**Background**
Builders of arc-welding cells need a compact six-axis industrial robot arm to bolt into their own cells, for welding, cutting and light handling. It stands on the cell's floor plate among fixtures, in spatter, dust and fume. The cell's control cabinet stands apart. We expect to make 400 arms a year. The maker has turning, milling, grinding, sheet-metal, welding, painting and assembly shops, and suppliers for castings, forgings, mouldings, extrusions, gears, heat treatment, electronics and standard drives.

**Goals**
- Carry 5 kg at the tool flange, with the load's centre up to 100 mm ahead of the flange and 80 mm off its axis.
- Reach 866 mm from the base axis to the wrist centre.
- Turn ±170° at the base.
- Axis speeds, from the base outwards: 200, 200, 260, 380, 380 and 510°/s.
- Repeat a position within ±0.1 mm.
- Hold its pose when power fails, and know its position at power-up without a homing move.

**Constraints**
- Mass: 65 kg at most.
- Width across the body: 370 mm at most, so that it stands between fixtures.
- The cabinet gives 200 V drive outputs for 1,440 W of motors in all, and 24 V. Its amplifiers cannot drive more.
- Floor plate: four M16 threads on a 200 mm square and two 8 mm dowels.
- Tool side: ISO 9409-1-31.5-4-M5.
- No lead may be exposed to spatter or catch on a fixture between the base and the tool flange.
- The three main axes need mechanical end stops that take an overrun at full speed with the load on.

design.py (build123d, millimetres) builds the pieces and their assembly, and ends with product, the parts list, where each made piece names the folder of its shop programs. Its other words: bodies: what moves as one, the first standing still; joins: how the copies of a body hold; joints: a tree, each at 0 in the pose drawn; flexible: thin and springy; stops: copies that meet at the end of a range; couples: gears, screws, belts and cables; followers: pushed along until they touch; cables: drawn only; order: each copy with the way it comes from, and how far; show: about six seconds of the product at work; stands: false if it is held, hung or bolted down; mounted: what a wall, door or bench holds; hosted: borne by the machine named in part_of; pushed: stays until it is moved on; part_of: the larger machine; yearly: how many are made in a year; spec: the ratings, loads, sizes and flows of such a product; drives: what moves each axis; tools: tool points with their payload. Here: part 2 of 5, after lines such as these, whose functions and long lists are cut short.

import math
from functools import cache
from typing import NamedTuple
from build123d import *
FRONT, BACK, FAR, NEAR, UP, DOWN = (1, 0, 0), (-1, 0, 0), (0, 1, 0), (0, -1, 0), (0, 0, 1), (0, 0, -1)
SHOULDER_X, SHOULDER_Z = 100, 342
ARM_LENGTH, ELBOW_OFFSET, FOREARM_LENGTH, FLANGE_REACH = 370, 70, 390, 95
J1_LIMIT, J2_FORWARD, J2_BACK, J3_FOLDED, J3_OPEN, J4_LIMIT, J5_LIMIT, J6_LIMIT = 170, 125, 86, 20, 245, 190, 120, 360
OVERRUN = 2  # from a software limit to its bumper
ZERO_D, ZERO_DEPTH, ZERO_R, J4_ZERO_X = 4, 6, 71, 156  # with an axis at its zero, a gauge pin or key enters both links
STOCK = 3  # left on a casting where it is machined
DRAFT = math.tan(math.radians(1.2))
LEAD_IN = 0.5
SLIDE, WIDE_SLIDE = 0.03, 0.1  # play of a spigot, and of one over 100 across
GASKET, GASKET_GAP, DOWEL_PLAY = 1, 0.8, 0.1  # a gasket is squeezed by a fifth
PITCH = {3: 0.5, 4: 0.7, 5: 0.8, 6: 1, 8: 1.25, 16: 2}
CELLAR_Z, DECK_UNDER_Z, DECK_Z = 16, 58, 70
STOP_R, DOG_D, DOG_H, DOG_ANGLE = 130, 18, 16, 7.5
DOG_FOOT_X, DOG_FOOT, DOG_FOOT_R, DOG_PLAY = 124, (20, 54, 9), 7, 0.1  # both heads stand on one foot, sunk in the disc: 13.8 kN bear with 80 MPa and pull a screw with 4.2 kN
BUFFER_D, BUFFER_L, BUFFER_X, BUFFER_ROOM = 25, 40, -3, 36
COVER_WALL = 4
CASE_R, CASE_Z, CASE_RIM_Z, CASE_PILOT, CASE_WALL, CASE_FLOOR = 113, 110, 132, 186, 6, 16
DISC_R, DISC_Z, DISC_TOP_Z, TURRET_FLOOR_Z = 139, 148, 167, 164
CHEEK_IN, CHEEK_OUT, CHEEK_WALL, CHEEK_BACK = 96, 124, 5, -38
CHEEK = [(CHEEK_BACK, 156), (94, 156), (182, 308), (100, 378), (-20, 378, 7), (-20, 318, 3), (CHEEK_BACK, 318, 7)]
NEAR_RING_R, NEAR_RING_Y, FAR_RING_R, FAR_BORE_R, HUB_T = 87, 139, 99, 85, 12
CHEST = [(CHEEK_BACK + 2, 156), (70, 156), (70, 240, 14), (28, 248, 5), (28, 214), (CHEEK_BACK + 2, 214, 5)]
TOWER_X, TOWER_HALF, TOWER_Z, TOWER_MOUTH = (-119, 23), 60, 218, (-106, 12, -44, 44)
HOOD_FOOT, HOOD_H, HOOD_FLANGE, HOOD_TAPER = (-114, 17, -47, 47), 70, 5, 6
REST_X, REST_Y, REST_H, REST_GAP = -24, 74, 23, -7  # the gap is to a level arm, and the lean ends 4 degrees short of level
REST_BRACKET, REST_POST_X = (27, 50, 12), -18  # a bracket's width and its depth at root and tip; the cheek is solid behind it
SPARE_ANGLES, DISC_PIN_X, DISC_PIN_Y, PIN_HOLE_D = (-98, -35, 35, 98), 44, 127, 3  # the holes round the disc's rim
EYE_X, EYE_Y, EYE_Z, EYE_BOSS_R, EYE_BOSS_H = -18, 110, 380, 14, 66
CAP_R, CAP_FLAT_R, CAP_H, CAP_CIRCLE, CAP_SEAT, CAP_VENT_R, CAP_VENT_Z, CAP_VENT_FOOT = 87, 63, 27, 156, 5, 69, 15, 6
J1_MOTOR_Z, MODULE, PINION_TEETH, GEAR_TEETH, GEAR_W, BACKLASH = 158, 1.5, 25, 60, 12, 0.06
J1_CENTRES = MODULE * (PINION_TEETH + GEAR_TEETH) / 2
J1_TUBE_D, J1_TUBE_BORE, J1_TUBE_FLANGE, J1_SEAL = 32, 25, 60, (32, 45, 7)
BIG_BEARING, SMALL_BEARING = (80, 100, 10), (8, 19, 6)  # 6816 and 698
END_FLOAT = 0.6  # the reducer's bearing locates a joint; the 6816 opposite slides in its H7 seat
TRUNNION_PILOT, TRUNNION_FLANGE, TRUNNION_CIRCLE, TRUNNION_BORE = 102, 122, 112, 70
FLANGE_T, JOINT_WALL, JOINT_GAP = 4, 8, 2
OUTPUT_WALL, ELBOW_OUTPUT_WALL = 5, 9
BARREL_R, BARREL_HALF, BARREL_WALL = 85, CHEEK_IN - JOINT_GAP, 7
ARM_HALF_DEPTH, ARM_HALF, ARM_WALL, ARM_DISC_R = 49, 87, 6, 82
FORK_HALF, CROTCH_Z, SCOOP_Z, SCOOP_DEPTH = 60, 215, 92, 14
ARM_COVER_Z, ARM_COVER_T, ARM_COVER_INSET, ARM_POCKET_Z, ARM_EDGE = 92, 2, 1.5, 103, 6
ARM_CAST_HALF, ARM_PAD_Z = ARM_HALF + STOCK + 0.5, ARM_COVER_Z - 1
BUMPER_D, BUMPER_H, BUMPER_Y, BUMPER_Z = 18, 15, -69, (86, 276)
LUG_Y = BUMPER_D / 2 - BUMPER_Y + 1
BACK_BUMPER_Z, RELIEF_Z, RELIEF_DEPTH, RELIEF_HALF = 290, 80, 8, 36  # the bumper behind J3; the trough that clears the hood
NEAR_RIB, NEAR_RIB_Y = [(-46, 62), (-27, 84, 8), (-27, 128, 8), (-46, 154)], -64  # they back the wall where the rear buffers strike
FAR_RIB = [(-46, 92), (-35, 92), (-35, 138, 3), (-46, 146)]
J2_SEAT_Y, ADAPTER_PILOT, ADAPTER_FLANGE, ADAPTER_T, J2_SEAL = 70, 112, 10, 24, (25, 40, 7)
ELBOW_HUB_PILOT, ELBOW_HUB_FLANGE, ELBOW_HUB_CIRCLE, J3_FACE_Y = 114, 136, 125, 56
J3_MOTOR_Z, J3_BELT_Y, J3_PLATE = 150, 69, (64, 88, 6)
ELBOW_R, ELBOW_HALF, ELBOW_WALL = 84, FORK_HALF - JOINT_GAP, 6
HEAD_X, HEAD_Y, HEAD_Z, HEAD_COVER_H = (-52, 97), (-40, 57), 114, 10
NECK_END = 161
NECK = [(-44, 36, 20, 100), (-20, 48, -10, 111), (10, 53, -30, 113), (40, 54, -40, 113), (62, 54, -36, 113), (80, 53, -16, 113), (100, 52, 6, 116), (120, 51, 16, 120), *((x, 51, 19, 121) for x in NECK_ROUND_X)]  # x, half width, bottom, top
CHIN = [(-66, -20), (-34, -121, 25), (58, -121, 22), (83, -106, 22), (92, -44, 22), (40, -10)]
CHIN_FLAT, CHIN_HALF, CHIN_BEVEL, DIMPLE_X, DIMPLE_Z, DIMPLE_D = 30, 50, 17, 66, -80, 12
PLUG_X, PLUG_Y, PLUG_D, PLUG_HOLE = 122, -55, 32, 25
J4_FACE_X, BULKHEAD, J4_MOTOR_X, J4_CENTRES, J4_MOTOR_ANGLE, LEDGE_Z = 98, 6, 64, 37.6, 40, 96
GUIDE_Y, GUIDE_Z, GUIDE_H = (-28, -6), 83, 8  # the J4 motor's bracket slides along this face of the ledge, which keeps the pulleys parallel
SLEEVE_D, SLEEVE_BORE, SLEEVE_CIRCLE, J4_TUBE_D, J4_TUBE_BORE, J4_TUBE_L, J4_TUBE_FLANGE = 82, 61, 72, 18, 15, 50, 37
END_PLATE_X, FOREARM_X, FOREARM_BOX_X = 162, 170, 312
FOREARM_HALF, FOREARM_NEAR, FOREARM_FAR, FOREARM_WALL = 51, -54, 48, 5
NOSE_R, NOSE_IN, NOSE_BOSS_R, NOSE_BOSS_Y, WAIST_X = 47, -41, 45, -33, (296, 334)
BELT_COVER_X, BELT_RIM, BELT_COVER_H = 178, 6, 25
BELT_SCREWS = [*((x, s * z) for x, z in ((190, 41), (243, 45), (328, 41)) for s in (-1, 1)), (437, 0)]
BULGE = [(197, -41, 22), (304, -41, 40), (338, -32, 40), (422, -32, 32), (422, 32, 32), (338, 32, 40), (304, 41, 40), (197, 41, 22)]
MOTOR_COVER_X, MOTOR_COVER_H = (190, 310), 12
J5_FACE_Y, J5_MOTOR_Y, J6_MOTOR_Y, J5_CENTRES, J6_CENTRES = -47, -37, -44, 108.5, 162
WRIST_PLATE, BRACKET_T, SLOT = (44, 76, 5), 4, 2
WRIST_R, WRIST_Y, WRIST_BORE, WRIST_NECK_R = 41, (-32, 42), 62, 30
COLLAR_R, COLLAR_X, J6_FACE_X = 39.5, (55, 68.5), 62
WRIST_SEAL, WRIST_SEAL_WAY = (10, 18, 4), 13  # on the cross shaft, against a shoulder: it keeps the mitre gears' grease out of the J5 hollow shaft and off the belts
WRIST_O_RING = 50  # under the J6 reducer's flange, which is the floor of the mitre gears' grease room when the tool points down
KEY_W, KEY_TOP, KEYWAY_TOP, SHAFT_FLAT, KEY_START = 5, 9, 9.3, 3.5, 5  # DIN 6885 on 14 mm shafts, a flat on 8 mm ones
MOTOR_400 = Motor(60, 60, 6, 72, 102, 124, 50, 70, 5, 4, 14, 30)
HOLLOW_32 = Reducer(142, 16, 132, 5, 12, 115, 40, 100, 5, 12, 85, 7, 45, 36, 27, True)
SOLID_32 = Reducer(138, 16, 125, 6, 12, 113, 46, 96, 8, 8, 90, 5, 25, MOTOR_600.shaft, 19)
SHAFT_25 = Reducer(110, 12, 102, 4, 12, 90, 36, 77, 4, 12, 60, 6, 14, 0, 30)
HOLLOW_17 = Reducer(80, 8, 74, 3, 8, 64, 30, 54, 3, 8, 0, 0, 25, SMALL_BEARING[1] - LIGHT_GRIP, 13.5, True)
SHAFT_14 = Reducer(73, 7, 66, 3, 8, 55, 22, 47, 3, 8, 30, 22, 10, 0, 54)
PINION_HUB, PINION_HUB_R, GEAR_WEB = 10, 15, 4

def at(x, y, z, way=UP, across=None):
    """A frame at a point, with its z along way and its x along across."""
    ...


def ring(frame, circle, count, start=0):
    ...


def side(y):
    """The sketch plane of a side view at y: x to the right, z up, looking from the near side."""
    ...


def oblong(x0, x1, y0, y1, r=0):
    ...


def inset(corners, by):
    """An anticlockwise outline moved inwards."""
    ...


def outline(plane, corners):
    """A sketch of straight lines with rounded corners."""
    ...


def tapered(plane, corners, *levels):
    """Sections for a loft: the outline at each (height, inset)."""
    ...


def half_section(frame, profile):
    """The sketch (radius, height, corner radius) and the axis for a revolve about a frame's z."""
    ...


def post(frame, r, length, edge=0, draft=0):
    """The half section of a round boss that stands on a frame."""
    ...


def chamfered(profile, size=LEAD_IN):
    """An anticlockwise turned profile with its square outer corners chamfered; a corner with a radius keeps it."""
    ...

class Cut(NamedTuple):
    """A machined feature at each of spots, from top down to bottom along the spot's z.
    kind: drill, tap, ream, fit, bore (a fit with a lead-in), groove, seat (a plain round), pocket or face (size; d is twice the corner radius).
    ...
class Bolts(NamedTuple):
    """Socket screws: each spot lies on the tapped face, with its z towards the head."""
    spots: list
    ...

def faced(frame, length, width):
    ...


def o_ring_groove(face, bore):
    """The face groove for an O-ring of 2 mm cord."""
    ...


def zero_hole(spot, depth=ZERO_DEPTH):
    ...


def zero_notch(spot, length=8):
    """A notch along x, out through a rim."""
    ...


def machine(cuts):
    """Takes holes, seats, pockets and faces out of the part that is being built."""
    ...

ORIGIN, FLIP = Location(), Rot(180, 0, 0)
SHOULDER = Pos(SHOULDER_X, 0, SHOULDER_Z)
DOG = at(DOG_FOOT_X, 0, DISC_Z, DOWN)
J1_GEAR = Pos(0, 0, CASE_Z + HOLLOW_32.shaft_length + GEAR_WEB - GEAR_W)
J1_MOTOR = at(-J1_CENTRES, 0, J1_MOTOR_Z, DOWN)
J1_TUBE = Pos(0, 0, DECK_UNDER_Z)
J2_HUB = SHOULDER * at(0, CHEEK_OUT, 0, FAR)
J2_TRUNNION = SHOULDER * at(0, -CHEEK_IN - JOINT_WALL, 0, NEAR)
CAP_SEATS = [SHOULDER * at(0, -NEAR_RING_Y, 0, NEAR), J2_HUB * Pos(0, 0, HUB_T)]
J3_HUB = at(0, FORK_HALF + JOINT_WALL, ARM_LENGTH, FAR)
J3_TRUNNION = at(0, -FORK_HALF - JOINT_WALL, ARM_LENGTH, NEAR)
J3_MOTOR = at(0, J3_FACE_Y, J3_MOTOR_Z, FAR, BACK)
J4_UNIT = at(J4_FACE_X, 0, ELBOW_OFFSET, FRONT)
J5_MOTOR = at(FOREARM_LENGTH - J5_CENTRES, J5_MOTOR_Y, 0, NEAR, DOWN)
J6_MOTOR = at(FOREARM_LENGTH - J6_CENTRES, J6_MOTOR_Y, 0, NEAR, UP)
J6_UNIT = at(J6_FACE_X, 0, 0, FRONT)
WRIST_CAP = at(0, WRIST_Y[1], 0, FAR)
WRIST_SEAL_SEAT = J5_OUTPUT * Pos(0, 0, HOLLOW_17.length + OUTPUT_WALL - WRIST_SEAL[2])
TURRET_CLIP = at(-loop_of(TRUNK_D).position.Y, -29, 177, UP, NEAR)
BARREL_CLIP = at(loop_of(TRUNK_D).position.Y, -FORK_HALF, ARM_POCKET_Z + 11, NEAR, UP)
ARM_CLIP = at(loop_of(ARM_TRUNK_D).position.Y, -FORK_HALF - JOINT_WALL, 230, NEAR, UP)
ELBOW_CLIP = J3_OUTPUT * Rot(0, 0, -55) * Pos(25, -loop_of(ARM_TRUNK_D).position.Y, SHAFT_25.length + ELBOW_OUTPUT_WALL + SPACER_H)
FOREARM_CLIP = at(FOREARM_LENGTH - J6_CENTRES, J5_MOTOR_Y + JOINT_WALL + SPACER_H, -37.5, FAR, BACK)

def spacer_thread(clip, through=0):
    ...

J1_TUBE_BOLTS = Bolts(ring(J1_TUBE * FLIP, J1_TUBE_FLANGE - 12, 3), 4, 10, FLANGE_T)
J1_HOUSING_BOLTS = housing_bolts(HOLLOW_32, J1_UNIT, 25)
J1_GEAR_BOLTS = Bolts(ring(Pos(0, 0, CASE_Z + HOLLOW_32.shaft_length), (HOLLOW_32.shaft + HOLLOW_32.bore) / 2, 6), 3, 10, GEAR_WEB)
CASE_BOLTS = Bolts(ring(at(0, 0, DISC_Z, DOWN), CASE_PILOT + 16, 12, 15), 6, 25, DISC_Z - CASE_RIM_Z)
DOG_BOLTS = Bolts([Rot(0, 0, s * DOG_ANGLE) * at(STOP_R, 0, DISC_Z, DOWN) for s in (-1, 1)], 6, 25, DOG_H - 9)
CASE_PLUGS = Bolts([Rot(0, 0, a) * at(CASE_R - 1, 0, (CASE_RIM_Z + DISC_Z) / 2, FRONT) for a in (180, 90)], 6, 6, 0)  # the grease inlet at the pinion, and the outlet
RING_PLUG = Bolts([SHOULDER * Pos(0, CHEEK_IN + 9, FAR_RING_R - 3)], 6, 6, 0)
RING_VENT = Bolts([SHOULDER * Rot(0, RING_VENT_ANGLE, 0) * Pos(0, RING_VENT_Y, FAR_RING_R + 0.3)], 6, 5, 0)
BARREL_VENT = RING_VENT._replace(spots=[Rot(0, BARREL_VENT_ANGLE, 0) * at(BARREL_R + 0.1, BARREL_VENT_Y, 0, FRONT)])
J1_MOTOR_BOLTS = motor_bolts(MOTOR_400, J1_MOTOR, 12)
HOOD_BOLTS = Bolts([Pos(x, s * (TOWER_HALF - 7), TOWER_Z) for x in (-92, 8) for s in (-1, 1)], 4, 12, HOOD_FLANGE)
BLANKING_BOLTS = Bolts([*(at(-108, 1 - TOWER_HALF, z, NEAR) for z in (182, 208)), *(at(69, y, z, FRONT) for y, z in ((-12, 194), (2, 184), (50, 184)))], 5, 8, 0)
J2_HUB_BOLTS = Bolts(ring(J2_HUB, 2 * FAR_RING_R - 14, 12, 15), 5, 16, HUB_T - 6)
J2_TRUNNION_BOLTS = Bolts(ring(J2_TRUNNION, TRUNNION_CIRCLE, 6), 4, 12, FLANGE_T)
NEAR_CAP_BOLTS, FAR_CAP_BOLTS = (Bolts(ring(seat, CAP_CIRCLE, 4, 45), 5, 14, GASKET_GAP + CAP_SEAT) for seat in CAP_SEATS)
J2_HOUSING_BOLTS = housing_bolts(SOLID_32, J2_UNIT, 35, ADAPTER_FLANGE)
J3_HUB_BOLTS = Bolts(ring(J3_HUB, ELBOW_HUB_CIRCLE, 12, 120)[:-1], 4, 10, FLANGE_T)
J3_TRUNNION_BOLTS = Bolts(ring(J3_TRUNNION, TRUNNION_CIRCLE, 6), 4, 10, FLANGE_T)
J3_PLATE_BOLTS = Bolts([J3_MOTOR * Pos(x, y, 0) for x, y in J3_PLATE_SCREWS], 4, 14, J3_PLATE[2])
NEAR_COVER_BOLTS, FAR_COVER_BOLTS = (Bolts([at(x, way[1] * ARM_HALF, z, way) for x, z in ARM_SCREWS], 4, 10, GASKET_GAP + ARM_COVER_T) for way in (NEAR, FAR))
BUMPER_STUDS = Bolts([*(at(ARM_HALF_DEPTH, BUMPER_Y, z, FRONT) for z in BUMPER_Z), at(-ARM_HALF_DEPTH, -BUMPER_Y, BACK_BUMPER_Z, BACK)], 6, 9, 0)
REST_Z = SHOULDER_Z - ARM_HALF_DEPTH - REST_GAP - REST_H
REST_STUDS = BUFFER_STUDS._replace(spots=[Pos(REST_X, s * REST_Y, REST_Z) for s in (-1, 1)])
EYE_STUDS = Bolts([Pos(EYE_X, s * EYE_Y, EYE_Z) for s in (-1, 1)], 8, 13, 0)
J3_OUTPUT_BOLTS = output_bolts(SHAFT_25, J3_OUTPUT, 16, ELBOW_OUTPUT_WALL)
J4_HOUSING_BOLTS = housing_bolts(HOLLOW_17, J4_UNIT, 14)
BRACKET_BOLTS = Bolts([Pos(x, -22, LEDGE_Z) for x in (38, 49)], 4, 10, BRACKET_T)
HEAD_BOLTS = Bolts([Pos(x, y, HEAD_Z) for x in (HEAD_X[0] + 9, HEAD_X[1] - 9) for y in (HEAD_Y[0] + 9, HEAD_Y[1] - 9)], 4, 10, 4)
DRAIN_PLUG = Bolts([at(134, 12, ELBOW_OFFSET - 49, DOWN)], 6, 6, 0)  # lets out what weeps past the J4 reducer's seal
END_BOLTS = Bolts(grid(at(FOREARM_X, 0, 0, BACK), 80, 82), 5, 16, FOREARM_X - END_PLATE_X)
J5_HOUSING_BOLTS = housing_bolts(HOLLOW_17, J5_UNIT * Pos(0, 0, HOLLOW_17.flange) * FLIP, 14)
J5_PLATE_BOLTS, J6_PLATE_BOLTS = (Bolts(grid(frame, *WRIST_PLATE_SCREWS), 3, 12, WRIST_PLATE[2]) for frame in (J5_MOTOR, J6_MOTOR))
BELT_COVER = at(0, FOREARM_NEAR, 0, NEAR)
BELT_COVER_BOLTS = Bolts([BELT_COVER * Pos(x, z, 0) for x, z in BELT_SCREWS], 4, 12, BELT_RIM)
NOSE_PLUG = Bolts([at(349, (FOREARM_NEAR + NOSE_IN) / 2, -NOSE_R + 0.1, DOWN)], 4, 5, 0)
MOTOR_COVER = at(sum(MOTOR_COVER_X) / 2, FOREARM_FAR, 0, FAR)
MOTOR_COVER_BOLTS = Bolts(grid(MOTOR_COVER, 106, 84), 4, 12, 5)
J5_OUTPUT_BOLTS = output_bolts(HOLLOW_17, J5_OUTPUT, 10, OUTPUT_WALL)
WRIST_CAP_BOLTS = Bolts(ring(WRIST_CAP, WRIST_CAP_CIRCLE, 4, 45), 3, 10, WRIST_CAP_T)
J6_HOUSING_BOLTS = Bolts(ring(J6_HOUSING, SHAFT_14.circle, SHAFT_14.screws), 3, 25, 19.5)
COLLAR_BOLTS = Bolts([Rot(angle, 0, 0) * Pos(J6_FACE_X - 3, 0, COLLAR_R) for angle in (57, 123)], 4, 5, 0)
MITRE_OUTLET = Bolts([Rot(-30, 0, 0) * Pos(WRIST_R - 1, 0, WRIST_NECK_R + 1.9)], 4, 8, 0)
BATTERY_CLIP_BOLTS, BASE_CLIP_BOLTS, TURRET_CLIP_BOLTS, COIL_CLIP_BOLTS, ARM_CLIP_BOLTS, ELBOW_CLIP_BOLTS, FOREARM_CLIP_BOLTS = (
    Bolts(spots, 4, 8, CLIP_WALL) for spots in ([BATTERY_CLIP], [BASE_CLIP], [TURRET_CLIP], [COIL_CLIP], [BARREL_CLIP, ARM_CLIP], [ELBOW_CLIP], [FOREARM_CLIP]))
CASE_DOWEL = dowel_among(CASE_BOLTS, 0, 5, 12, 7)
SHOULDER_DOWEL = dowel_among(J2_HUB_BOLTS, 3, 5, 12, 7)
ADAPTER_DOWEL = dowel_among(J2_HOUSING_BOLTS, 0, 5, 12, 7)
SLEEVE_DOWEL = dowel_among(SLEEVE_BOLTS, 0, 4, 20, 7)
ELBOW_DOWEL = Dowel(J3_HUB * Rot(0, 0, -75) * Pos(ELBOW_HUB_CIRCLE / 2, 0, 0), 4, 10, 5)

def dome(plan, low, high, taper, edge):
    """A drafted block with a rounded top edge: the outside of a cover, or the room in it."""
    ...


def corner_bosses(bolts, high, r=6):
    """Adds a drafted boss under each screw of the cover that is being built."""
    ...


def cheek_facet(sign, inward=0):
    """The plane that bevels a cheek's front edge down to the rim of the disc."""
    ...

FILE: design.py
@cache
def turret_skin():
    thick = CHEEK_OUT - CHEEK_IN
    with BuildPart() as skin:
        # the near cheek with its eye boss and the bracket for a rear buffer, and its mirror image
        loft(tapered(side(-CHEEK_IN), CHEEK, (0, 0), (thick - 1, thick * DRAFT)), ruled=True)
        split(bisect_by=cheek_facet(-1), keep=Keep.BOTTOM)
        fillet([edge for edge in skin.edges().group_by(Axis.Y)[0] if DISC_TOP_Z < edge.center().Z < SHOULDER_Z - 32], 5)
        revolve(*post(at(EYE_X, -EYE_Y, EYE_Z + STOCK, DOWN), EYE_BOSS_R - 0.5, EYE_BOSS_H + STOCK, 6))
        wide, root, tip = REST_BRACKET
        loft([outline(side(-y), oblong(REST_X - wide / 2, REST_X + wide / 2, REST_Z - deep, REST_Z, 1)) for y, deep in ((CHEEK_IN + 2, root), (REST_Y - BUFFER_D / 2, tip))], ruled=True)
        mirror(about=Plane.XZ)
        revolve(*half_section(ORIGIN, [(0, DISC_Z - STOCK), (DISC_R, DISC_Z - STOCK), (DISC_R, DISC_TOP_Z, 4), (0, DISC_TOP_Z + 5)]))
        revolve(*post(SHOULDER * at(0, -CHEEK_IN, 0, NEAR), NEAR_RING_R + 1, NEAR_RING_Y - CHEEK_IN + STOCK, draft=DRAFT))
        revolve(*post(SHOULDER * at(0, CHEEK_IN, 0, FAR), FAR_RING_R + 0.5, thick + STOCK, draft=DRAFT))
        extrude(outline(side(0), CHEST), CHEEK_IN, both=True)
        extrude(outline(Plane.XY.offset(TURRET_FLOOR_Z), oblong(*TOWER_X, -TOWER_HALF, TOWER_HALF, 5)), TOWER_Z + STOCK - TURRET_FLOOR_Z)
        # the lug that the lower bumper meets
        lug = Plane(SHOULDER * Rot(0, J2_FORWARD + OVERRUN, 0) * at(ARM_HALF_DEPTH + BUMPER_H, 0, BUMPER_Z[0], NEAR))
        loft([outline(lug.offset(CHEEK_IN + 2), oblong(0, 48, -14, 10, 2)), outline(lug.offset(-BUMPER_Y - BUMPER_D / 2), oblong(0, 10, -10, 9, 2))], ruled=True)
    return skin.part


@cache
def turret_core():
    way = [(CHEEK_BACK + 7, DISC_TOP_Z + 6, 6), (48, DISC_TOP_Z + 6, 10), (132, 262, 10), (120, 300), (CHEEK_BACK + 30, 350, 6), (CHEEK_BACK + 30, 310, 6),
           (REST_POST_X, REST_Z, 6), (REST_POST_X, TOWER_Z, 6), (CHEEK_BACK + 7, 205, 6)]
    wide = CHEEK_OUT - CHEEK_IN - 2 * CHEEK_WALL
    near, far = SHOULDER * at(0, -CHEEK_IN, 0, NEAR), SHOULDER * at(0, CHEEK_IN, 0, FAR)
    mouth, pad = NEAR_RING_Y - CHEEK_IN + 2 * STOCK, JOINT_WALL + 2
    with BuildPart() as core:
        # the cable ways in the cheeks and across the chest
        extrude(outline(side(-CHEEK_IN - CHEEK_WALL + 0.5), way), wide)
        mirror(about=Plane.XZ)
        revolve(*post(far, FAR_RING_R, CHEEK_OUT), mode=Mode.SUBTRACT)
        extrude(outline(side(0), oblong(CHEEK_BACK + 9, 44, DISC_TOP_Z + 8, 208, 6)), CHEEK_IN + 2 * CHEEK_WALL, both=True)
        extrude(outline(side(0), [(0, DISC_TOP_Z + 6, 4), (60, DISC_TOP_Z + 6, 6), (60, 235, 8), (35, 240, 4), (35, 206, 4), (0, 206, 4)]), CHEEK_IN - 8, both=True)
        extrude(outline(Plane.XY.offset(TURRET_FLOOR_Z), oblong(*TOWER_MOUTH, 8)), TOWER_Z + 2 * STOCK - TURRET_FLOOR_Z)
        revolve(*post(TURRET_CLIP * Pos(0, 0, 2) * FLIP, 6, 20), mode=Mode.SUBTRACT)
        # the rings; the trunnion's seat runs all round, also across the cable way
        bore, room = TRUNNION_PILOT / 2 - STOCK, NEAR_RING_R - 7
        seat = [(TRUNNION_FLANGE / 2 + 2, pad), (TRUNNION_FLANGE / 2 + 6, CHEEK_WALL - 0.5)]
        revolve(*half_section(near, [(0, pad), *seat, (0, CHEEK_WALL - 0.5)]), mode=Mode.SUBTRACT)
        revolve(*half_section(near, [(0, -1), (bore, -1), (bore, pad), *seat, (room, CHEEK_WALL - 0.5), (room, mouth), (0, mouth)]))
        flare = Plane(SHOULDER * at(-4, CHEEK_WALL - CHEEK_OUT, -room, FRONT))  # where the harness turns out of the cheek
        extrude(outline(flare, [(2, -7), (2, 4), (-10, 4)]), 14, both=True)
        for spot in NEAR_CAP_BOLTS.spots:
            revolve(*post(spot * Pos(0, 0, 2 * STOCK) * FLIP, 7, 20, 3), mode=Mode.SUBTRACT)
        revolve(*post(far * Pos(0, 0, -1), FAR_BORE_R - 2, mouth - 14))
    return core.part


RIM_HOLES = [DOG_BOLTS._replace(spots=[Rot(0, 0, a) * at(STOP_R, 0, DISC_Z, DOWN) for a in SPARE_ANGLES]).tapped(20),
             Cut("drill", [at(DISC_PIN_X, s * DISC_PIN_Y, DISC_Z, DOWN) for s in (-1, 1)], PIN_HOLE_D, 0, -20)]
TURRET_CUTS = [
    faced(at(0, 0, DISC_Z, DOWN), 284, 284), Cut("pocket", [Pos(sum(TOWER_X) / 2, 0, TOWER_Z)], 22, STOCK + 1, 0, (149, 2 * TOWER_HALF + 2)),
    *(Cut("face", [spot], 0, STOCK + 1, 0, (30, 30)) for spot in EYE_STUDS.spots), faced(CAP_SEATS[0], 180, 180), faced(J2_HUB, 204, 204),
    Cut("bore", [at(0, 0, DISC_Z, DOWN)], CASE_PILOT, 0, -3),
    Cut("bore", [at(0, 0, DISC_Z + 3, DOWN)], J1_SEAL[1], 0, -J1_SEAL[2]),
    Cut("seat", [at(0, 0, J1_MOTOR_Z, DOWN)], J1_TUBE_D + 4, 0, J1_MOTOR_Z - TURRET_FLOOR_Z - 1),
    Cut("pocket", [J1_MOTOR * FLIP], 14, TURRET_FLOOR_Z - J1_MOTOR_Z + 1, 0, (MOTOR_400.square + 6,) * 2),
    Cut("bore", [at(-J1_CENTRES, 0, DISC_Z + 3, DOWN)], MOTOR_400.pilot, 0, -8),
    Cut("seat", [TURRET_CLIP], 14, STOCK, 0), TURRET_CLIP_BOLTS.tapped(),
    Cut("seat", [J2_TRUNNION], TRUNNION_FLANGE + 10, STOCK, 0, cored=TRUNNION_PILOT - 2 * STOCK),
    Cut("bore", [J2_TRUNNION], TRUNNION_PILOT, 0, -JOINT_WALL - 1, cored=TRUNNION_PILOT - 2 * STOCK),
    Cut("bore", [J2_HUB], 2 * FAR_BORE_R, 0, -FLANGE_T - 1, cored=2 * FAR_BORE_R - 4),
    Cut("drill", J2_HUB_BOLTS.spots, 4.2, 0, CHEEK_IN - CHEEK_OUT - 1), J2_HUB_BOLTS.tapped(),
    zero_hole(SHOULDER * at(0, -CHEEK_IN - CHEEK_WALL, ZERO_R, NEAR)), RING_PLUG.sunk(4), RING_PLUG.tapped(13), RING_VENT.tapped(17), REST_STUDS.tapped(),
    Cut("pocket", [DOG], 2 * DOG_FOOT_R, 0, -DOG_FOOT[2], (DOG_FOOT[0] + DOG_PLAY, DOG_FOOT[1] + DOG_PLAY)), DOG_BOLTS.tapped(20),
    *RIM_HOLES, CASE_BOLTS.tapped(), J1_MOTOR_BOLTS.tapped(7), HOOD_BOLTS.tapped(), EYE_STUDS.tapped(), BLANKING_BOLTS.sunk(2), BLANKING_BOLTS.tapped(9),
    J2_TRUNNION_BOLTS.tapped(), NEAR_CAP_BOLTS.tapped(), CASE_DOWEL.reamed(), SHOULDER_DOWEL.reamed()]


def make_turret():
    with BuildPart() as turret:
        add(turret_skin())
        add(turret_core(), mode=Mode.SUBTRACT)
        machine(TURRET_CUTS)
    return turret.part


HOOD = Pos(0, 0, TOWER_Z)


@cache
def hood_skin():
    plan = oblong(*HOOD_FOOT, 15)
    with BuildPart() as skin:
        add(dome(oblong(*TOWER_X, -TOWER_HALF, TOWER_HALF, 5), -STOCK, HOOD_FLANGE, 0.3, 1.5))
        add(dome(plan, 0, HOOD_H, HOOD_TAPER, 8))
        fillet(skin.faces().filter_by(Plane.XY).sort_by(Axis.Z)[1].inner_wires()[0].edges(), 2.5)
        add(dome(inset(plan, COVER_WALL), -STOCK, HOOD_H - COVER_WALL, HOOD_TAPER, 4), mode=Mode.SUBTRACT)
    return skin.part


HOOD_CUTS = [faced(at(sum(TOWER_X) / 2, 0, 0, DOWN), 148, 126), HOOD_BOLTS.seen_from(HOOD).passing()]


def make_turret_hood():
    with BuildPart() as hood:
        add(hood_skin())
        machine(HOOD_CUTS)
    return hood.part


CAP_BOLTS = Bolts(ring(ORIGIN, CAP_CIRCLE, 4, 45), 5, 14, CAP_SEAT)
CAP_VENT = Bolts([Pos(CAP_VENT_R, 0, CAP_VENT_Z)], 5, 8, 0)


@cache
def cap_skin():
    outside = [(0, -STOCK), (CAP_R, -STOCK), (CAP_R - 0.3, 5, 5), (CAP_FLAT_R, CAP_H, 14), (0, CAP_H)]
    inside = [(0, -STOCK), (CAP_R - 6, -STOCK), (CAP_R - 6.3, 4, 3), (CAP_FLAT_R - 2.5, CAP_H - COVER_WALL, 10), (0, CAP_H - COVER_WALL)]
    with BuildPart() as skin:
        revolve(*half_section(ORIGIN, oblong(0, CAP_R + 1, -STOCK, CAP_H + 1)))
        revolve(*half_section(ORIGIN, inside), mode=Mode.SUBTRACT)
        for spot in CAP_BOLTS.spots:
            revolve(*post(spot * Pos(0, 0, CAP_H) * FLIP, 9, CAP_H + STOCK, draft=DRAFT))
        revolve(*post(at(CAP_VENT_R, 0, CAP_H, DOWN), 9, CAP_H - CAP_VENT_FOOT, draft=DRAFT))
        revolve(*half_section(ORIGIN, outside), mode=Mode.INTERSECT)
    return skin.part


CAP_CUTS = [faced(FLIP, 180, 180), CAP_BOLTS.sunk(14), CAP_BOLTS.passing(), CAP_VENT.sunk(12), CAP_VENT.tapped(CAP_VENT_Z - CAP_VENT_FOOT)]


def make_shoulder_cap():
    with BuildPart() as cap:
        add(cap_skin())
        machine(CAP_CUTS)
    return cap.part


def keyhole(plane, start, by=0):
    """The lower arm from the side: a strap that ends in the elbow disc."""
    with BuildSketch(plane) as sketch:
        with Locations((0, start)):
            Rectangle(2 * (ARM_HALF_DEPTH - by), ARM_LENGTH - start, align=(Align.CENTER, Align.MIN))
        with Locations((0, ARM_LENGTH)):
            Circle(ARM_DISC_R - by)
        fillet(sketch.vertices().group_by(Axis.Y)[1], 10 + by)
        if start:
            fillet(sketch.vertices().group_by(Axis.Y)[0], 4)
    return sketch.sketch


def drafted_slab(z, half):
    """A section across the lower arm whose sides lean in from the parting, or out if half is negative."""
    reach = BARREL_R + 5
    end = abs(half - reach * DRAFT)
    return outline(Plane.XY.offset(z), [(-reach, -end), (0, -abs(half)), (reach, -end), (reach, end), (0, abs(half)), (-reach, end)])


def scoop(z, depth, half, sign):
    """A section of the shallow trough in the lower arm's front (sign 1) or back (-1)."""
    x = ARM_HALF_DEPTH - depth
    return outline(Plane.XY.offset(z), [(sign * u, sign * v, r) for u, v, r in ((x, -half, 6), (x + 20, -half - 22, 0), (x + 20, half + 22, 0), (x, half, 6))])

@cache
def arm_skin():
    with BuildPart() as skin:
        extrude(keyhole(side(0), 0), CHEEK_IN, both=True)
        extrude(drafted_slab(-BARREL_R, ARM_CAST_HALF), 2 * ARM_LENGTH, mode=Mode.INTERSECT)
        fillet([edge for edge in skin.edges() if abs(edge.center().Y) > ARM_HALF and abs(edge.center().X) > 1 and edge.center().Z > ARM_EDGE], ARM_EDGE)
        with BuildPart(mode=Mode.SUBTRACT):  # the fork, with a drafted floor
            extrude(drafted_slab(CROTCH_Z - 1.5, -FORK_HALF), ARM_LENGTH)
            extrude(outline(side(0), [(-BARREL_R, CROTCH_Z - 1.5), (BARREL_R, CROTCH_Z - 1.5), (0, CROTCH_Z + 0.5)]), CHEEK_IN, both=True, mode=Mode.SUBTRACT)
        for start, depth, *trough in ((SCOOP_Z, SCOOP_DEPTH, FORK_HALF - SCOOP_DEPTH, 1), (RELIEF_Z, RELIEF_DEPTH, RELIEF_HALF, -1)):
            loft([scoop(start, -0.5, *trough), scoop(CROTCH_Z + 1, depth, *trough)], ruled=True, mode=Mode.SUBTRACT)
        Cylinder(BARREL_R, 2 * (BARREL_HALF + STOCK), rotation=(90, 0, 0))
        # the blends into the barrel
        with BuildSketch(side(0)) as root:
            Circle(BARREL_R - 0.2)
            Rectangle(2 * ARM_HALF_DEPTH - 0.4, SCOOP_Z - 4, align=(Align.CENTER, Align.MIN))
            fillet(root.vertices().group_by(Axis.Y)[-2], 14)
        extrude(amount=ARM_HALF - STOCK, both=True)
    return skin.part


@cache
def arm_core():
    inner, floor, mouth = ARM_HALF_DEPTH - ARM_WALL, FORK_HALF + JOINT_WALL - 1, BARREL_HALF + 2 * STOCK
    room, top = BARREL_R - BARREL_WALL, CROTCH_Z - ARM_WALL
    with BuildPart() as core:
        # a pocket in each side, for the harness and for the belt
        extrude(keyhole(side(-floor), ARM_POCKET_Z, ARM_WALL), mouth - floor)
        mirror(about=Plane.XZ)
        revolve(*post(J3_TRUNNION * Pos(0, 0, -2), TRUNNION_FLANGE / 2 + 1, 4), mode=Mode.SUBTRACT)
        revolve(*post(J3_HUB * Pos(0, 0, -2), ELBOW_HUB_FLANGE / 2, 4), mode=Mode.SUBTRACT)
        revolve(*post(ARM_CLIP * Pos(0, 0, -2), 6, 4), mode=Mode.SUBTRACT)
        # the box between them, with the J3 motor's window
        box = [(-inner, 0), (inner, 0), (inner, SCOOP_Z), (inner - SCOOP_DEPTH + 1, top, 5), (RELIEF_DEPTH - 1 - inner, top, 5), (-inner, SCOOP_Z)]
        extrude(outline(side(J3_FACE_Y - JOINT_WALL), box), J3_FACE_Y - JOINT_WALL + ARM_HALF - 5)
        extrude(outline(side(floor + 1), oblong(-inner + 1, 31, J3_MOTOR_Z - 32, J3_MOTOR_Z + 32, 3)), 24)
        extrude(outline(side(floor + 1), oblong(-inner + 1, 36, ARM_POCKET_Z + 1, J3_MOTOR_Z + 48, 5)), floor - J3_FACE_Y - 1)
        for spot in NEAR_COVER_BOLTS.spots + FAR_COVER_BOLTS.spots:
            revolve(*post(spot * Pos(0, 0, floor - ARM_HALF - 1), 5.5, mouth), mode=Mode.SUBTRACT)
        extrude(outline(Plane(BARREL_CLIP).offset(2), oblong(-6, 6, -inner, 6, 4)), -10, mode=Mode.SUBTRACT)
        for spot in BUMPER_STUDS.spots:
            revolve(*post(spot * FLIP, 8, 17, 3), mode=Mode.SUBTRACT)
        extrude(outline(side(NEAR_RIB_Y), NEAR_RIB), mouth, mode=Mode.SUBTRACT)
        extrude(outline(side(J3_FACE_Y - JOINT_WALL), FAR_RIB), -mouth, mode=Mode.SUBTRACT)
        # the barrel: bearing wall, room for the J2 motor, seat for its adapter
        bearing, seat = BIG_BEARING[1] / 2 - 4, ADAPTER_PILOT / 2 - STOCK
        revolve(*half_section(at(0, 0, 0, FAR), [(0, -mouth), (bearing, -mouth), (bearing, 13 - BARREL_HALF), (room, 13 - BARREL_HALF, 5), (room, J2_SEAT_Y - 11, 5), (seat, J2_SEAT_Y - 11),
                                                 (seat, J2_SEAT_Y + 2), (room, J2_SEAT_Y + 2, 3), (room, mouth), (0, mouth)]))
    return core.part


ARM_CUTS = [
    *(faced(at(0, way[1] * BARREL_HALF, 0, way), 176, 176) for way in (NEAR, FAR)),
    *(faced(at(0, way[1] * ARM_HALF, ARM_PAD_Z + 184, way, UP), 368, 170) for way in (NEAR, FAR)),
    Cut("bore", [at(0, -BARREL_HALF, 0, NEAR)], BIG_BEARING[1], 0, -BIG_BEARING[2] - END_FLOAT, cored=BIG_BEARING[1] - 8),
    Cut("seat", [at(0, J2_SEAT_Y, 0, FAR)], SOLID_32.d + 6, STOCK, 0, cored=ADAPTER_PILOT - 2 * STOCK),
    Cut("bore", [at(0, J2_SEAT_Y, 0, FAR)], ADAPTER_PILOT, 0, -12, cored=ADAPTER_PILOT - 2 * STOCK),
    Cut("seat", [J3_TRUNNION], TRUNNION_FLANGE + 6, STOCK, 0), Cut("bore", [J3_TRUNNION], TRUNNION_PILOT, 0, -JOINT_WALL - 1),
    Cut("seat", [J3_HUB], ELBOW_HUB_FLANGE + 2, STOCK, 0), Cut("bore", [J3_HUB], ELBOW_HUB_PILOT, 0, -JOINT_WALL - 1),
    Cut("pocket", [J3_MOTOR], 12, STOCK, 0, (J3_PLATE[0] + 4, J3_PLATE[1] + 3)),
    Cut("seat", ARM_CLIP_BOLTS.spots, 14, STOCK, 0), ARM_CLIP_BOLTS.tapped(JOINT_WALL),
    zero_hole(at(0, -BARREL_HALF, ZERO_R, NEAR)), zero_hole(J3_TRUNNION * Pos(-ZERO_R, 0, 0), JOINT_WALL + 1), ELBOW_DOWEL.reamed(),
    ADAPTER_DOWEL.reamed(), J2_HOUSING_BOLTS.tapped(11), J3_HUB_BOLTS.tapped(JOINT_WALL), J3_TRUNNION_BOLTS.tapped(JOINT_WALL), J3_PLATE_BOLTS.tapped(JOINT_WALL),
    NEAR_COVER_BOLTS.tapped(), FAR_COVER_BOLTS.tapped()]
BUMPER_CUTS = [BUMPER_STUDS.tapped(), Cut("ream", [at(ARM_HALF_DEPTH, -LUG_Y - 3, z, FRONT) for z in BUMPER_Z], PIN_HOLE_D, 0, -3), BARREL_VENT.tapped(BARREL_WALL)]


def make_lower_arm():
    with BuildPart() as arm:
        add(arm_skin())
        add(arm_core(), mode=Mode.SUBTRACT)
        machine(ARM_CUTS + BUMPER_CUTS)
    return arm.part


def neck_section(x, half, bottom, top):
    with BuildSketch(Plane.YZ.offset(x)) as sketch:
        with Locations((0, (bottom + top) / 2)):
            Ellipse(half, (top - bottom) / 2) if top - bottom != 2 * half else Circle(half)
    return sketch.sketch


def chin_sections(wall=0):
    flat, half = CHIN_FLAT - wall / 2, CHIN_HALF - wall
    return tapered(side(0), CHIN, (-half, CHIN_BEVEL + wall / 2), (-flat, wall + 0.7), (0, wall), (flat, wall + 0.7), (half, CHIN_BEVEL + wall / 2))


HEAD_PLAN = [(HEAD_X[0] + 1.2, HEAD_Y[0], 10), (HEAD_X[1] - 1.2, HEAD_Y[0], 10), (HEAD_X[1], 0), (HEAD_X[1] - 1.2, HEAD_Y[1], 10), (HEAD_X[0] + 1.2, HEAD_Y[1], 10), (HEAD_X[0], 0)]
J3_SEAT_Y, J3_WELL_R = J3_FACE_Y - SHAFT_25.length, ELBOW_HUB_PILOT / 2 + 2


@cache
def elbow_skin():
    edge = ELBOW_R - ELBOW_HALF * DRAFT
    with BuildPart() as skin:
        loft(chin_sections(), ruled=True)
        fillet([rim for rim in skin.edges() if rim.bounding_box().size.Y < 0.01 < abs(rim.center().Y)], 6)
        revolve(*half_section(at(0, 0, 0, FAR, UP), [(0, -ELBOW_HALF), (edge, -ELBOW_HALF, 7), (ELBOW_R, 0), (edge, ELBOW_HALF, 7), (0, ELBOW_HALF)]))
        extrude(outline(Plane.XY.offset(HEAD_Z + STOCK), HEAD_PLAN), -56)
        loft([neck_section(*row) for row in NECK])
        # the pad for the plug, and the lugs that the two upper bumpers meet
        loft(tapered(side(-40), oblong(PLUG_X - 36, PLUG_X + 30, ELBOW_OFFSET - 21, ELBOW_OFFSET + 21, 12), (0, 0), (-40 - PLUG_Y, 3)), ruled=True)
        folded = Plane(Rot(0, J3_FOLDED - OVERRUN - 90, 0) * at(ARM_HALF_DEPTH + BUMPER_H, 0, BUMPER_Z[1] - ARM_LENGTH, NEAR))
        loft([outline(folded.offset(20), oblong(-1, 34, -12, 22, 4)), outline(folded.offset(LUG_Y), oblong(0, 8, -9, 9, 2))], ruled=True)
        opened = Plane(Rot(0, J3_OPEN + OVERRUN - 90, 0) * at(-ARM_HALF_DEPTH - BUMPER_H, 0, BACK_BUMPER_Z - ARM_LENGTH, FAR, BACK))
        loft([outline(opened.offset(HEAD_Y[1] - 3), [(-0.6, -10, 2), (12, -10, 4), (42, 12, 4), (-0.6, 12, 2)]),
              outline(opened.offset(LUG_Y), [(0, -9, 2), (7, -9, 2), (12, 9, 2), (0, 9, 2)])], ruled=True)
        # the well for the J3 reducer
        revolve(*post(at(0, FORK_HALF, 0, NEAR), J3_WELL_R, FORK_HALF - J3_SEAT_Y - 4, 2, 1.5 * DRAFT), mode=Mode.SUBTRACT)
    return skin.part


@cache
def elbow_core():
    room, half, near, far = ELBOW_R - ELBOW_WALL - 1, ELBOW_HALF - ELBOW_WALL, HEAD_Y[0] + ELBOW_WALL, HEAD_Y[1] - ELBOW_WALL
    with BuildPart() as core:
        revolve(*half_section(at(0, 0, 0, FAR, UP), [(0, -half), (room, -half, 4), (room, half, 4), (0, half)]))
        loft(chin_sections(ELBOW_WALL), ruled=True)
        head = [(-18, 30, 8), (18, 30, 8), (far, 72, 8), (far, HEAD_Z + 10), (near, HEAD_Z + 10), (near, 45, 8)]
        extrude(outline(Plane.YZ.offset(HEAD_X[0] + ELBOW_WALL), head), J4_FACE_X - BULKHEAD - HEAD_X[0] - ELBOW_WALL)
        # walls round the reducer's well and the bearing, ledges and screw bosses
        revolve(*post(at(0, FORK_HALF, 0, NEAR), J3_WELL_R + 5, FORK_HALF - J3_SEAT_Y + ELBOW_OUTPUT_WALL + 2, 4), mode=Mode.SUBTRACT)
        revolve(*post(at(0, -FORK_HALF, 0, FAR), BIG_BEARING[1] / 2 + 8, 15, 3), mode=Mode.SUBTRACT)
        extrude(outline(Plane.XY.offset(LEDGE_Z + 2), oblong(32, J4_MOTOR_X - BRACKET_T, -FORK_HALF, -14, 4)), -15, mode=Mode.SUBTRACT)
        extrude(outline(Plane.XY.offset(GUIDE_Z), oblong(J4_MOTOR_X - 10, J4_MOTOR_X + 2, *GUIDE_Y, 2)), GUIDE_H, mode=Mode.SUBTRACT)
        revolve(*post(at(-ZERO_R, -FORK_HALF, 0, FAR), 8, 11, 2), mode=Mode.SUBTRACT)
        for spot in HEAD_BOLTS.spots:
            revolve(*post(spot * Pos(0, 0, 12) * FLIP, 5, 24, 2), mode=Mode.SUBTRACT)
        revolve(*post(at(0, -FORK_HALF, 0, FAR), BIG_BEARING[1] / 2 - 4, 20))
        neck, front = HOLLOW_17.d / 2 - STOCK, NECK_END + 2 * STOCK - J4_FACE_X
        revolve(*half_section(J4_UNIT, [(0, -2 * BULKHEAD), (24, -2 * BULKHEAD), (24, 2), (neck, 2), (neck, front), (0, front)]))
    return core.part


HEAD_COVER = Pos(0, 0, HEAD_Z)
ELBOW_CUTS = [
    faced(at(NECK_END, 0, ELBOW_OFFSET, FRONT), 108, 108), faced(HEAD_COVER * Pos(sum(HEAD_X) / 2, sum(HEAD_Y) / 2, 0), 156, 104),
    Cut("bore", [J4_UNIT], SLEEVE_D + 2, NECK_END - J4_FACE_X, HOLLOW_17.flange, cored=HOLLOW_17.d - 2 * STOCK),
    Cut("fit", [J4_UNIT], HOLLOW_17.d, HOLLOW_17.flange, 0, cored=48),
    Cut("bore", [at(0, -ELBOW_HALF, 0, NEAR)], BIG_BEARING[1], 0, -BIG_BEARING[2] - END_FLOAT, cored=BIG_BEARING[1] - 8),
    Cut("seat", [at(0, J3_SEAT_Y - ELBOW_OUTPUT_WALL, 0, NEAR)], SHAFT_25.output - 2, STOCK, 0),
    Cut("bore", [at(0, J3_SEAT_Y, 0, FAR)], SHAFT_25.output, 4, 0),
    Cut("seat", [at(PLUG_X, PLUG_Y, ELBOW_OFFSET, NEAR)], PLUG_HOLE, 1, -20),
    Cut("pocket", [Pos(46, -21, LEDGE_Z)], 8, STOCK, 0, (38, 26)), spacer_thread(ELBOW_CLIP, ELBOW_OUTPUT_WALL),
    Cut("pocket", [Pos(J4_MOTOR_X + 5, sum(GUIDE_Y) / 2, GUIDE_Z)], 9, GUIDE_H + 1, -1, (10, GUIDE_Y[1] - GUIDE_Y[0] + 11)),
    Cut("seat", [at(DIMPLE_X, -CHIN_HALF, DIMPLE_Z, NEAR)], DIMPLE_D, 1, -1.5),
    zero_hole(at(-ZERO_R, -ELBOW_HALF, 0, NEAR)), zero_hole(at(J4_ZERO_X, -NECK[-1][1] - 2, ELBOW_OFFSET, NEAR), 13),
    J3_OUTPUT_BOLTS.passing(), J4_HOUSING_BOLTS.tapped(), BRACKET_BOLTS.tapped(), HEAD_BOLTS.tapped(), DRAIN_PLUG.sunk(4), DRAIN_PLUG.tapped(11)]


def make_elbow_housing():
    with BuildPart() as housing:
        add(elbow_skin())
        add(elbow_core(), mode=Mode.SUBTRACT)
        machine(ELBOW_CUTS)
    return housing.part


@cache
def head_cover_skin():
    plan = oblong(HEAD_X[0] + 1, HEAD_X[1] - 1, *HEAD_Y, 10)
    with BuildPart() as skin:
        add(dome(plan, -STOCK, HEAD_COVER_H, 1, 8))
        add(dome(inset(plan, 5), -STOCK, HEAD_COVER_H - COVER_WALL, 0.5, 4), mode=Mode.SUBTRACT)
        corner_bosses(HEAD_BOLTS.seen_from(HEAD_COVER), HEAD_COVER_H - 3.5)
    return skin.part


HEAD_COVER_CUTS = [faced(at(sum(HEAD_X) / 2, sum(HEAD_Y) / 2, 0, DOWN), 160, 104), HEAD_BOLTS.seen_from(HEAD_COVER).sunk(8), HEAD_BOLTS.seen_from(HEAD_COVER).passing()]


def make_elbow_cover():
    with BuildPart() as cover:
        add(head_cover_skin())
        machine(HEAD_COVER_CUTS)
    return cover.part


def forearm_side(start, corner=0):
    """The forearm from the side: a box that narrows to the round nose."""
    lower = [(start, -FOREARM_HALF, corner), (WAIST_X[0], -FOREARM_HALF, 60), (WAIST_X[1], -NOSE_R, 60), (FOREARM_LENGTH + NOSE_R, -NOSE_R, NOSE_R)]
    return lower + [(x, -z, r) for x, z, r in reversed(lower)]


END_SECTION = [(FOREARM_NEAR, -FOREARM_HALF, 6), (FOREARM_FAR, 2 - FOREARM_HALF, 14), (FOREARM_FAR, FOREARM_HALF - 2, 14), (FOREARM_NEAR, FOREARM_HALF, 6)]


@cache
def forearm_skin():
    parting = side(FOREARM_NEAR - STOCK)
    nose, box = NOSE_IN - FOREARM_NEAR + STOCK, FOREARM_FAR - FOREARM_NEAR + 2 * STOCK
    with BuildPart() as skin:
        loft(tapered(parting, forearm_side(FOREARM_X - 5), (0, 0), (-box, box * DRAFT)), ruled=True)
        # the wrist hangs on the near cheek alone
        beyond = FOREARM_LENGTH + 2 * NOSE_R
        extrude(outline(Plane.XY, [(FOREARM_BOX_X + 1, NOSE_IN, 5), (beyond, NOSE_IN), (beyond, FORK_HALF), (FOREARM_BOX_X - 1.5, FORK_HALF)]), FORK_HALF, both=True, mode=Mode.SUBTRACT)
        revolve(*post(at(FOREARM_LENGTH, NOSE_IN, 0, FAR), NOSE_BOSS_R, NOSE_BOSS_Y - NOSE_IN + 2, 1, DRAFT))
        revolve(*post(at(BELT_SCREWS[-1][0], FOREARM_NEAR - STOCK, 0, FAR), 7, nose - 1, 2, DRAFT))
        # rounded corners behind the motor cover
        for s in (-1, 1):
            corner = [(FOREARM_FAR - 20, s * FOREARM_HALF), (FOREARM_FAR, s * (FOREARM_HALF - 3), 14), (FOREARM_FAR, -s), (FORK_HALF, -s), (FORK_HALF, s * FORK_HALF)]
            extrude(outline(Plane.YZ.offset(MOTOR_COVER_X[0]), corner), 40, dir=BACK, mode=Mode.SUBTRACT)
    return skin.part


@cache
def forearm_core():
    inner, floor = FOREARM_HALF - FOREARM_WALL - 2, J5_MOTOR_Y + JOINT_WALL
    with BuildPart() as core:
        extrude(outline(side(floor), oblong(FOREARM_X + 14, FOREARM_BOX_X - 7, -inner, inner, 5)), floor - FOREARM_FAR + FOREARM_WALL + 2)
        fillet(core.edges().group_by(Axis.Y)[0], 3)
        extrude(outline(side(0), oblong(MOTOR_COVER_X[0] + 7, FOREARM_BOX_X - 8, 1 - inner, inner - 1, 4)), -FOREARM_FAR - 2 * STOCK)
        for spot in MOTOR_COVER_BOLTS.spots:
            revolve(*post(spot * Pos(0, 0, 10) * FLIP, 5.5, 24, 2), mode=Mode.SUBTRACT)
        revolve(*post(at(FOREARM_X - 8, 0, 0, FRONT), 24, 26))
    return core.part


FOREARM_PILOT = 54
FOREARM_CUTS = [
    faced(BELT_COVER * Pos(305, 0, 0), 286, 116), faced(MOTOR_COVER, 130, 106), faced(at(FOREARM_X, -3, 0, BACK), 114, 108),
    Cut("bore", [at(FOREARM_X, 0, 0, BACK)], FOREARM_PILOT, 0, -15, cored=48), Cut("drill", [SLEEVE_DOWEL.spot * Pos(0, 0, FOREARM_X - END_PLATE_X) * FLIP], SLEEVE_DOWEL.d + DOWEL_PLAY, 0, -SLEEVE_DOWEL.deep),
    Cut("bore", [at(FOREARM_LENGTH, FOREARM_NEAR, 0, NEAR)], HOLLOW_17.d, 0, FOREARM_NEAR - J5_FACE_Y - HOLLOW_17.flange),
    Cut("seat", [at(FOREARM_LENGTH, NOSE_BOSS_Y, 0, NEAR)], HOLLOW_17.output + 2, BULKHEAD, -STOCK),
    Cut("seat", [at(FOREARM_LENGTH, NOSE_BOSS_Y, 0, FAR)], 2 * NOSE_BOSS_R + 2, STOCK, 0, cored=HOLLOW_17.output),
    Cut("pocket", [at(328, J5_FACE_Y, 0, NEAR)], 12, J5_FACE_Y - FOREARM_NEAR, 0, (76, 44)),
    *(Cut("pocket", [frame], 8, y - FOREARM_NEAR, 0, (WRIST_PLATE[1] + 2, WRIST_PLATE[0] + 4)) for frame, y in ((J5_MOTOR, J5_MOTOR_Y), (J6_MOTOR, J6_MOTOR_Y))),
    *(Cut("pocket", [frame], 8, 0, y - J5_MOTOR_Y - JOINT_WALL - 1, size) for frame, y in ((J5_MOTOR, J5_MOTOR_Y), (J6_MOTOR, J6_MOTOR_Y)) for size in ((42, 44), (59, 18))),
    zero_notch(at(FOREARM_LENGTH - NOSE_BOSS_R, NOSE_BOSS_Y, 0, FAR), 10), spacer_thread(FOREARM_CLIP), NOSE_PLUG.tapped(),
    J5_PLATE_BOLTS.tapped(JOINT_WALL), J6_PLATE_BOLTS.tapped(), J5_HOUSING_BOLTS.tapped(), END_BOLTS.tapped(), BELT_COVER_BOLTS.tapped(), MOTOR_COVER_BOLTS.tapped()]


def make_forearm():
    with BuildPart() as forearm:
        add(forearm_skin())
        add(forearm_core(), mode=Mode.SUBTRACT)
        machine(FOREARM_CUTS)
    return forearm.part


@cache
def belt_cover_skin():
    with BuildPart() as skin:
        add(dome(forearm_side(BELT_COVER_X, 12), -STOCK, BELT_RIM, 0.3, 1.5))
        revolve(*post(Pos(BELT_SCREWS[-1][0], 0, -STOCK), 7, BELT_RIM + STOCK, 1, DRAFT))
        add(dome(BULGE, BELT_RIM - 1, BELT_COVER_H, 8, 9))
        add(dome(inset(BULGE, 1.5), -STOCK, BELT_COVER_H - 3.5, 9.5, 5), mode=Mode.SUBTRACT)
    return skin.part


BELT_COVER_CUTS = [faced(at(311, 0, 0, DOWN), 274, 108), BELT_COVER_BOLTS.seen_from(BELT_COVER).passing()]


def make_belt_cover():
    with BuildPart() as cover:
        add(belt_cover_skin())
        machine(BELT_COVER_CUTS)
    return cover.part


@cache
def motor_cover_skin():
    x, z = (MOTOR_COVER_X[1] - MOTOR_COVER_X[0]) / 2, FOREARM_HALF - 2
    plan = oblong(-x, x, -z, z, 8)
    with BuildPart() as skin:
        add(dome(plan, -STOCK, MOTOR_COVER_H, 0.5, 7))
        add(dome(inset(plan, 5), -STOCK, MOTOR_COVER_H - 5, 0.4, 2.5), mode=Mode.SUBTRACT)
        corner_bosses(MOTOR_COVER_BOLTS.seen_from(MOTOR_COVER), MOTOR_COVER_H - 4.9)
    return skin.part


MOTOR_COVER_CUTS = [faced(FLIP, 126, 104), MOTOR_COVER_BOLTS.seen_from(MOTOR_COVER).sunk(8), MOTOR_COVER_BOLTS.seen_from(MOTOR_COVER).passing()]


def make_motor_cover():
    with BuildPart() as cover:
        add(motor_cover_skin())
        machine(MOTOR_COVER_CUTS)
    return cover.part


@cache
def wrist_skin():
    end = COLLAR_X[1] + STOCK
    with BuildPart() as skin:
        revolve(*post(at(0, WRIST_Y[0] - STOCK, 0, FAR, BACK), WRIST_R, WRIST_Y[1] - WRIST_Y[0] + 2 * STOCK))
        revolve(*half_section(at(0, 0, 0, FRONT), [(0, 0), (WRIST_NECK_R, 0), (WRIST_NECK_R + 2, NOSE_BOSS_R + 1, 3), (COLLAR_R, COLLAR_X[0] - 2, 5), (COLLAR_R, end), (0, end)]))
        fillet(skin.edges(Select.NEW), 3)
        # the lug on the drum's far rim
        loft(tapered(side(WRIST_Y[1] + 2), [(-36, 14), (22, 30), (-14, 52, 8)], (0, 0), (13, 3)), ruled=True)
    return skin.part


@cache
def wrist_core():
    wall = J5_FACE_Y + HOLLOW_17.length + OUTPUT_WALL + 2
    with BuildPart() as core:
        revolve(*post(at(0, WRIST_Y[1] + 2 * STOCK, 0, NEAR, BACK), WRIST_BORE / 2 - 2, WRIST_Y[1] + 2 * STOCK - wall, 2))
        revolve(*post(at(0, WRIST_Y[0] - 2 * STOCK, 0, FAR), HOLLOW_17.output / 2 - 2, 19, 2))
        revolve(*half_section(at(0, 0, 0, FRONT), [(0, 20), (9, 20), (9, 35), (22, 35, 3), (22, COLLAR_X[1] + 2 * STOCK), (0, COLLAR_X[1] + 2 * STOCK)]))
    return core.part


WRIST_CUTS = [
    faced(at(0, WRIST_Y[0], 0, NEAR), 86, 86), faced(WRIST_CAP, 90, 104), faced(at(COLLAR_X[1], 0, 0, FRONT), 84, 84),
    Cut("bore", [at(0, WRIST_Y[0], 0, NEAR)], HOLLOW_17.output, 0, WRIST_Y[0] - J5_FACE_Y - HOLLOW_17.length),
    Cut("bore", [WRIST_CAP], WRIST_BORE, 0, J5_FACE_Y + HOLLOW_17.length + OUTPUT_WALL - WRIST_Y[1]),
    Cut("bore", [WRIST_SEAL_SEAT], WRIST_SEAL[1], WRIST_SEAL[2], 0), Cut("drill", [WRIST_SEAL_SEAT * FLIP], WRIST_SEAL_WAY, OUTPUT_WALL - WRIST_SEAL[2], -LEAD_IN),
    Cut("bore", [J6_UNIT], SHAFT_14.d, COLLAR_X[1] - J6_FACE_X, 0, cored=44), Cut("seat", [at(36, 0, 0, FRONT)], 23, 0, -10), o_ring_groove(J6_UNIT, WRIST_O_RING),
    J5_OUTPUT_BOLTS.passing(), WRIST_CAP_BOLTS.tapped(), J6_HOUSING_BOLTS.tapped(), zero_notch(at(-WRIST_R, WRIST_Y[0], 0, NEAR))]
COLLAR_CUTS = [COLLAR_BOLTS.tapped(), MITRE_OUTLET.tapped(10)]


def make_wrist_body():
    with BuildPart() as wrist:
        add(wrist_skin())
        add(wrist_core(), mode=Mode.SUBTRACT)
        machine(WRIST_CUTS + COLLAR_CUTS)
    return wrist.part


# ---------------------------------------------------------------- turned pieces: half sections (radius, height), anticlockwise

def spigot(d):
    return (d - (SLIDE if d < 100 else WIDE_SLIDE)) / 2


def set_screw_hole(r, z, d, shaft, angles=(0,)):
    return Cut("tap", [Rot(0, 0, angle) * at(r, 0, z, FRONT) for angle in angles], d, 0, shaft / 2 - r - 3 * PITCH[d])


def keyway(low, top=KEYWAY_TOP):
    return outline(Plane.XY.offset(low), oblong(0, top, -KEY_W / 2, KEY_W / 2))


def tooth(module, teeth, backlash):
    """One flank of an involute tooth, root to tip, as (radius, half angle)."""
    pitch, pressure = module * teeth / 2, math.radians(20)
    base, root, tip = pitch * math.cos(pressure), pitch - 1.25 * module, pitch + module

    def half(r):
        roll = math.acos(min(base / r, 1))
        return (math.pi * module / 2 - backlash) / (2 * pitch) + math.tan(pressure) - pressure - math.tan(roll) + roll

    start = max(base, root + 0.2 * module)
    return [(r, half(r)) for r in (root, start, (start + tip) / 2, tip)]


def gear_outline(plane, teeth):
    flank, step = tooth(MODULE, teeth, BACKLASH), math.tau / teeth
    with BuildSketch(plane) as sketch:
        with BuildLine():
            for k in range(teeth):
                up, down, after = ([(r * math.cos(n * step + s * a), r * math.sin(n * step + s * a)) for r, a in flank] for n, s in ((k, -1), (k, 1), (k + 1, -1)))
                for points in (up, down):
                    Line(*points[:2])
                    ThreePointArc(*points[1:])
                Line(up[-1], down[-1])
                Line(down[0], after[0])
        make_face()
    return sketch.sketch


CASE = Pos(0, 0, CASE_Z)
CASE_H, CASE_O_RING, REDUCER_O_RING = DISC_Z - CASE_Z, 188, 102
CASE_PROFILE = chamfered([(HOLLOW_32.boss / 2, 0), (CASE_PILOT / 2, 0), (CASE_PILOT / 2, CASE_RIM_Z - CASE_Z), (CASE_R, CASE_RIM_Z - CASE_Z), (CASE_R, CASE_H), (spigot(CASE_PILOT), CASE_H),
                          (spigot(CASE_PILOT), CASE_H + 2.5), (CASE_PILOT / 2 - CASE_WALL, CASE_H + 2.5), (CASE_PILOT / 2 - CASE_WALL, CASE_FLOOR), (HOLLOW_32.boss / 2, CASE_FLOOR)])

CASE_CUTS = [CASE_DOWEL.seen_from(CASE).passing(CASE_BOLTS.grip), CASE_BOLTS.seen_from(CASE).passing(), J1_HOUSING_BOLTS.seen_from(CASE).tapped(),
             o_ring_groove(Pos(0, 0, CASE_H), CASE_O_RING), o_ring_groove(FLIP, REDUCER_O_RING), zero_notch(at(CASE_R, 0, CASE_RIM_Z - CASE_Z, DOWN)),
             CASE_PLUGS.seen_from(CASE).sunk(2), CASE_PLUGS.seen_from(CASE).tapped(), Cut("drill", CASE_PLUGS.seen_from(CASE).spots, 5, 0, CASE_PILOT / 2 - CASE_WALL - CASE_R)]


def make_gear_case():
    with BuildPart() as case:
        revolve(*half_section(ORIGIN, CASE_PROFILE))
        machine(CASE_CUTS)
    return case.part


GEAR_R, PINION_R, PINION_L = MODULE * (GEAR_TEETH / 2 + 1), MODULE * (PINION_TEETH / 2 + 1), PINION_HUB + GEAR_W + 2
GEAR_PROFILE = chamfered([(HOLLOW_32.shaft / 2, 0), (GEAR_R, 0), (GEAR_R, GEAR_W), (J1_TUBE_D / 2 + 1, GEAR_W), (J1_TUBE_D / 2 + 1, GEAR_W - GEAR_WEB), (HOLLOW_32.shaft / 2, GEAR_W - GEAR_WEB)])
GEAR_CUTS = [J1_GEAR_BOLTS.seen_from(J1_GEAR).passing()]


def make_j1_gear():
    with BuildPart() as gear:
        revolve(*half_section(ORIGIN, GEAR_PROFILE))
        extrude(gear_outline(Plane.XY, GEAR_TEETH), GEAR_W, mode=Mode.INTERSECT)
        machine(GEAR_CUTS)
    return gear.part


PINION_PROFILE = chamfered([(MOTOR_400.shaft / 2, 0), (PINION_HUB_R, 0), (PINION_HUB_R, PINION_HUB), (PINION_R, PINION_HUB), (PINION_R, PINION_L), (MOTOR_400.shaft / 2, PINION_L)])
PINION_CUTS = [set_screw_hole(PINION_HUB_R, PINION_HUB / 2, 4, MOTOR_400.shaft)]


def make_j1_pinion():
    with BuildPart() as pinion:
        revolve(*half_section(ORIGIN, PINION_PROFILE))
        extrude(gear_outline(Plane.XY, PINION_TEETH), PINION_L, mode=Mode.INTERSECT)
        extrude(keyway(0), PINION_L, mode=Mode.SUBTRACT)
        machine(PINION_CUTS)
    return pinion.part


J1_TUBE_L = TURRET_FLOOR_Z - DECK_UNDER_Z
J1_TUBE_PROFILE = chamfered([(J1_TUBE_BORE / 2, -FLANGE_T), (J1_TUBE_FLANGE / 2, -FLANGE_T), (J1_TUBE_FLANGE / 2, 0), (spigot(J1_TUBE_D), 0), (spigot(J1_TUBE_D), J1_TUBE_L), (J1_TUBE_BORE / 2, J1_TUBE_L)], 1)
J1_TUBE_CUTS = [J1_TUBE_BOLTS.seen_from(J1_TUBE).passing()]


def make_j1_cable_tube():
    with BuildPart() as tube:
        revolve(*half_section(ORIGIN, J1_TUBE_PROFILE))
        machine(J1_TUBE_CUTS)
    return tube.part
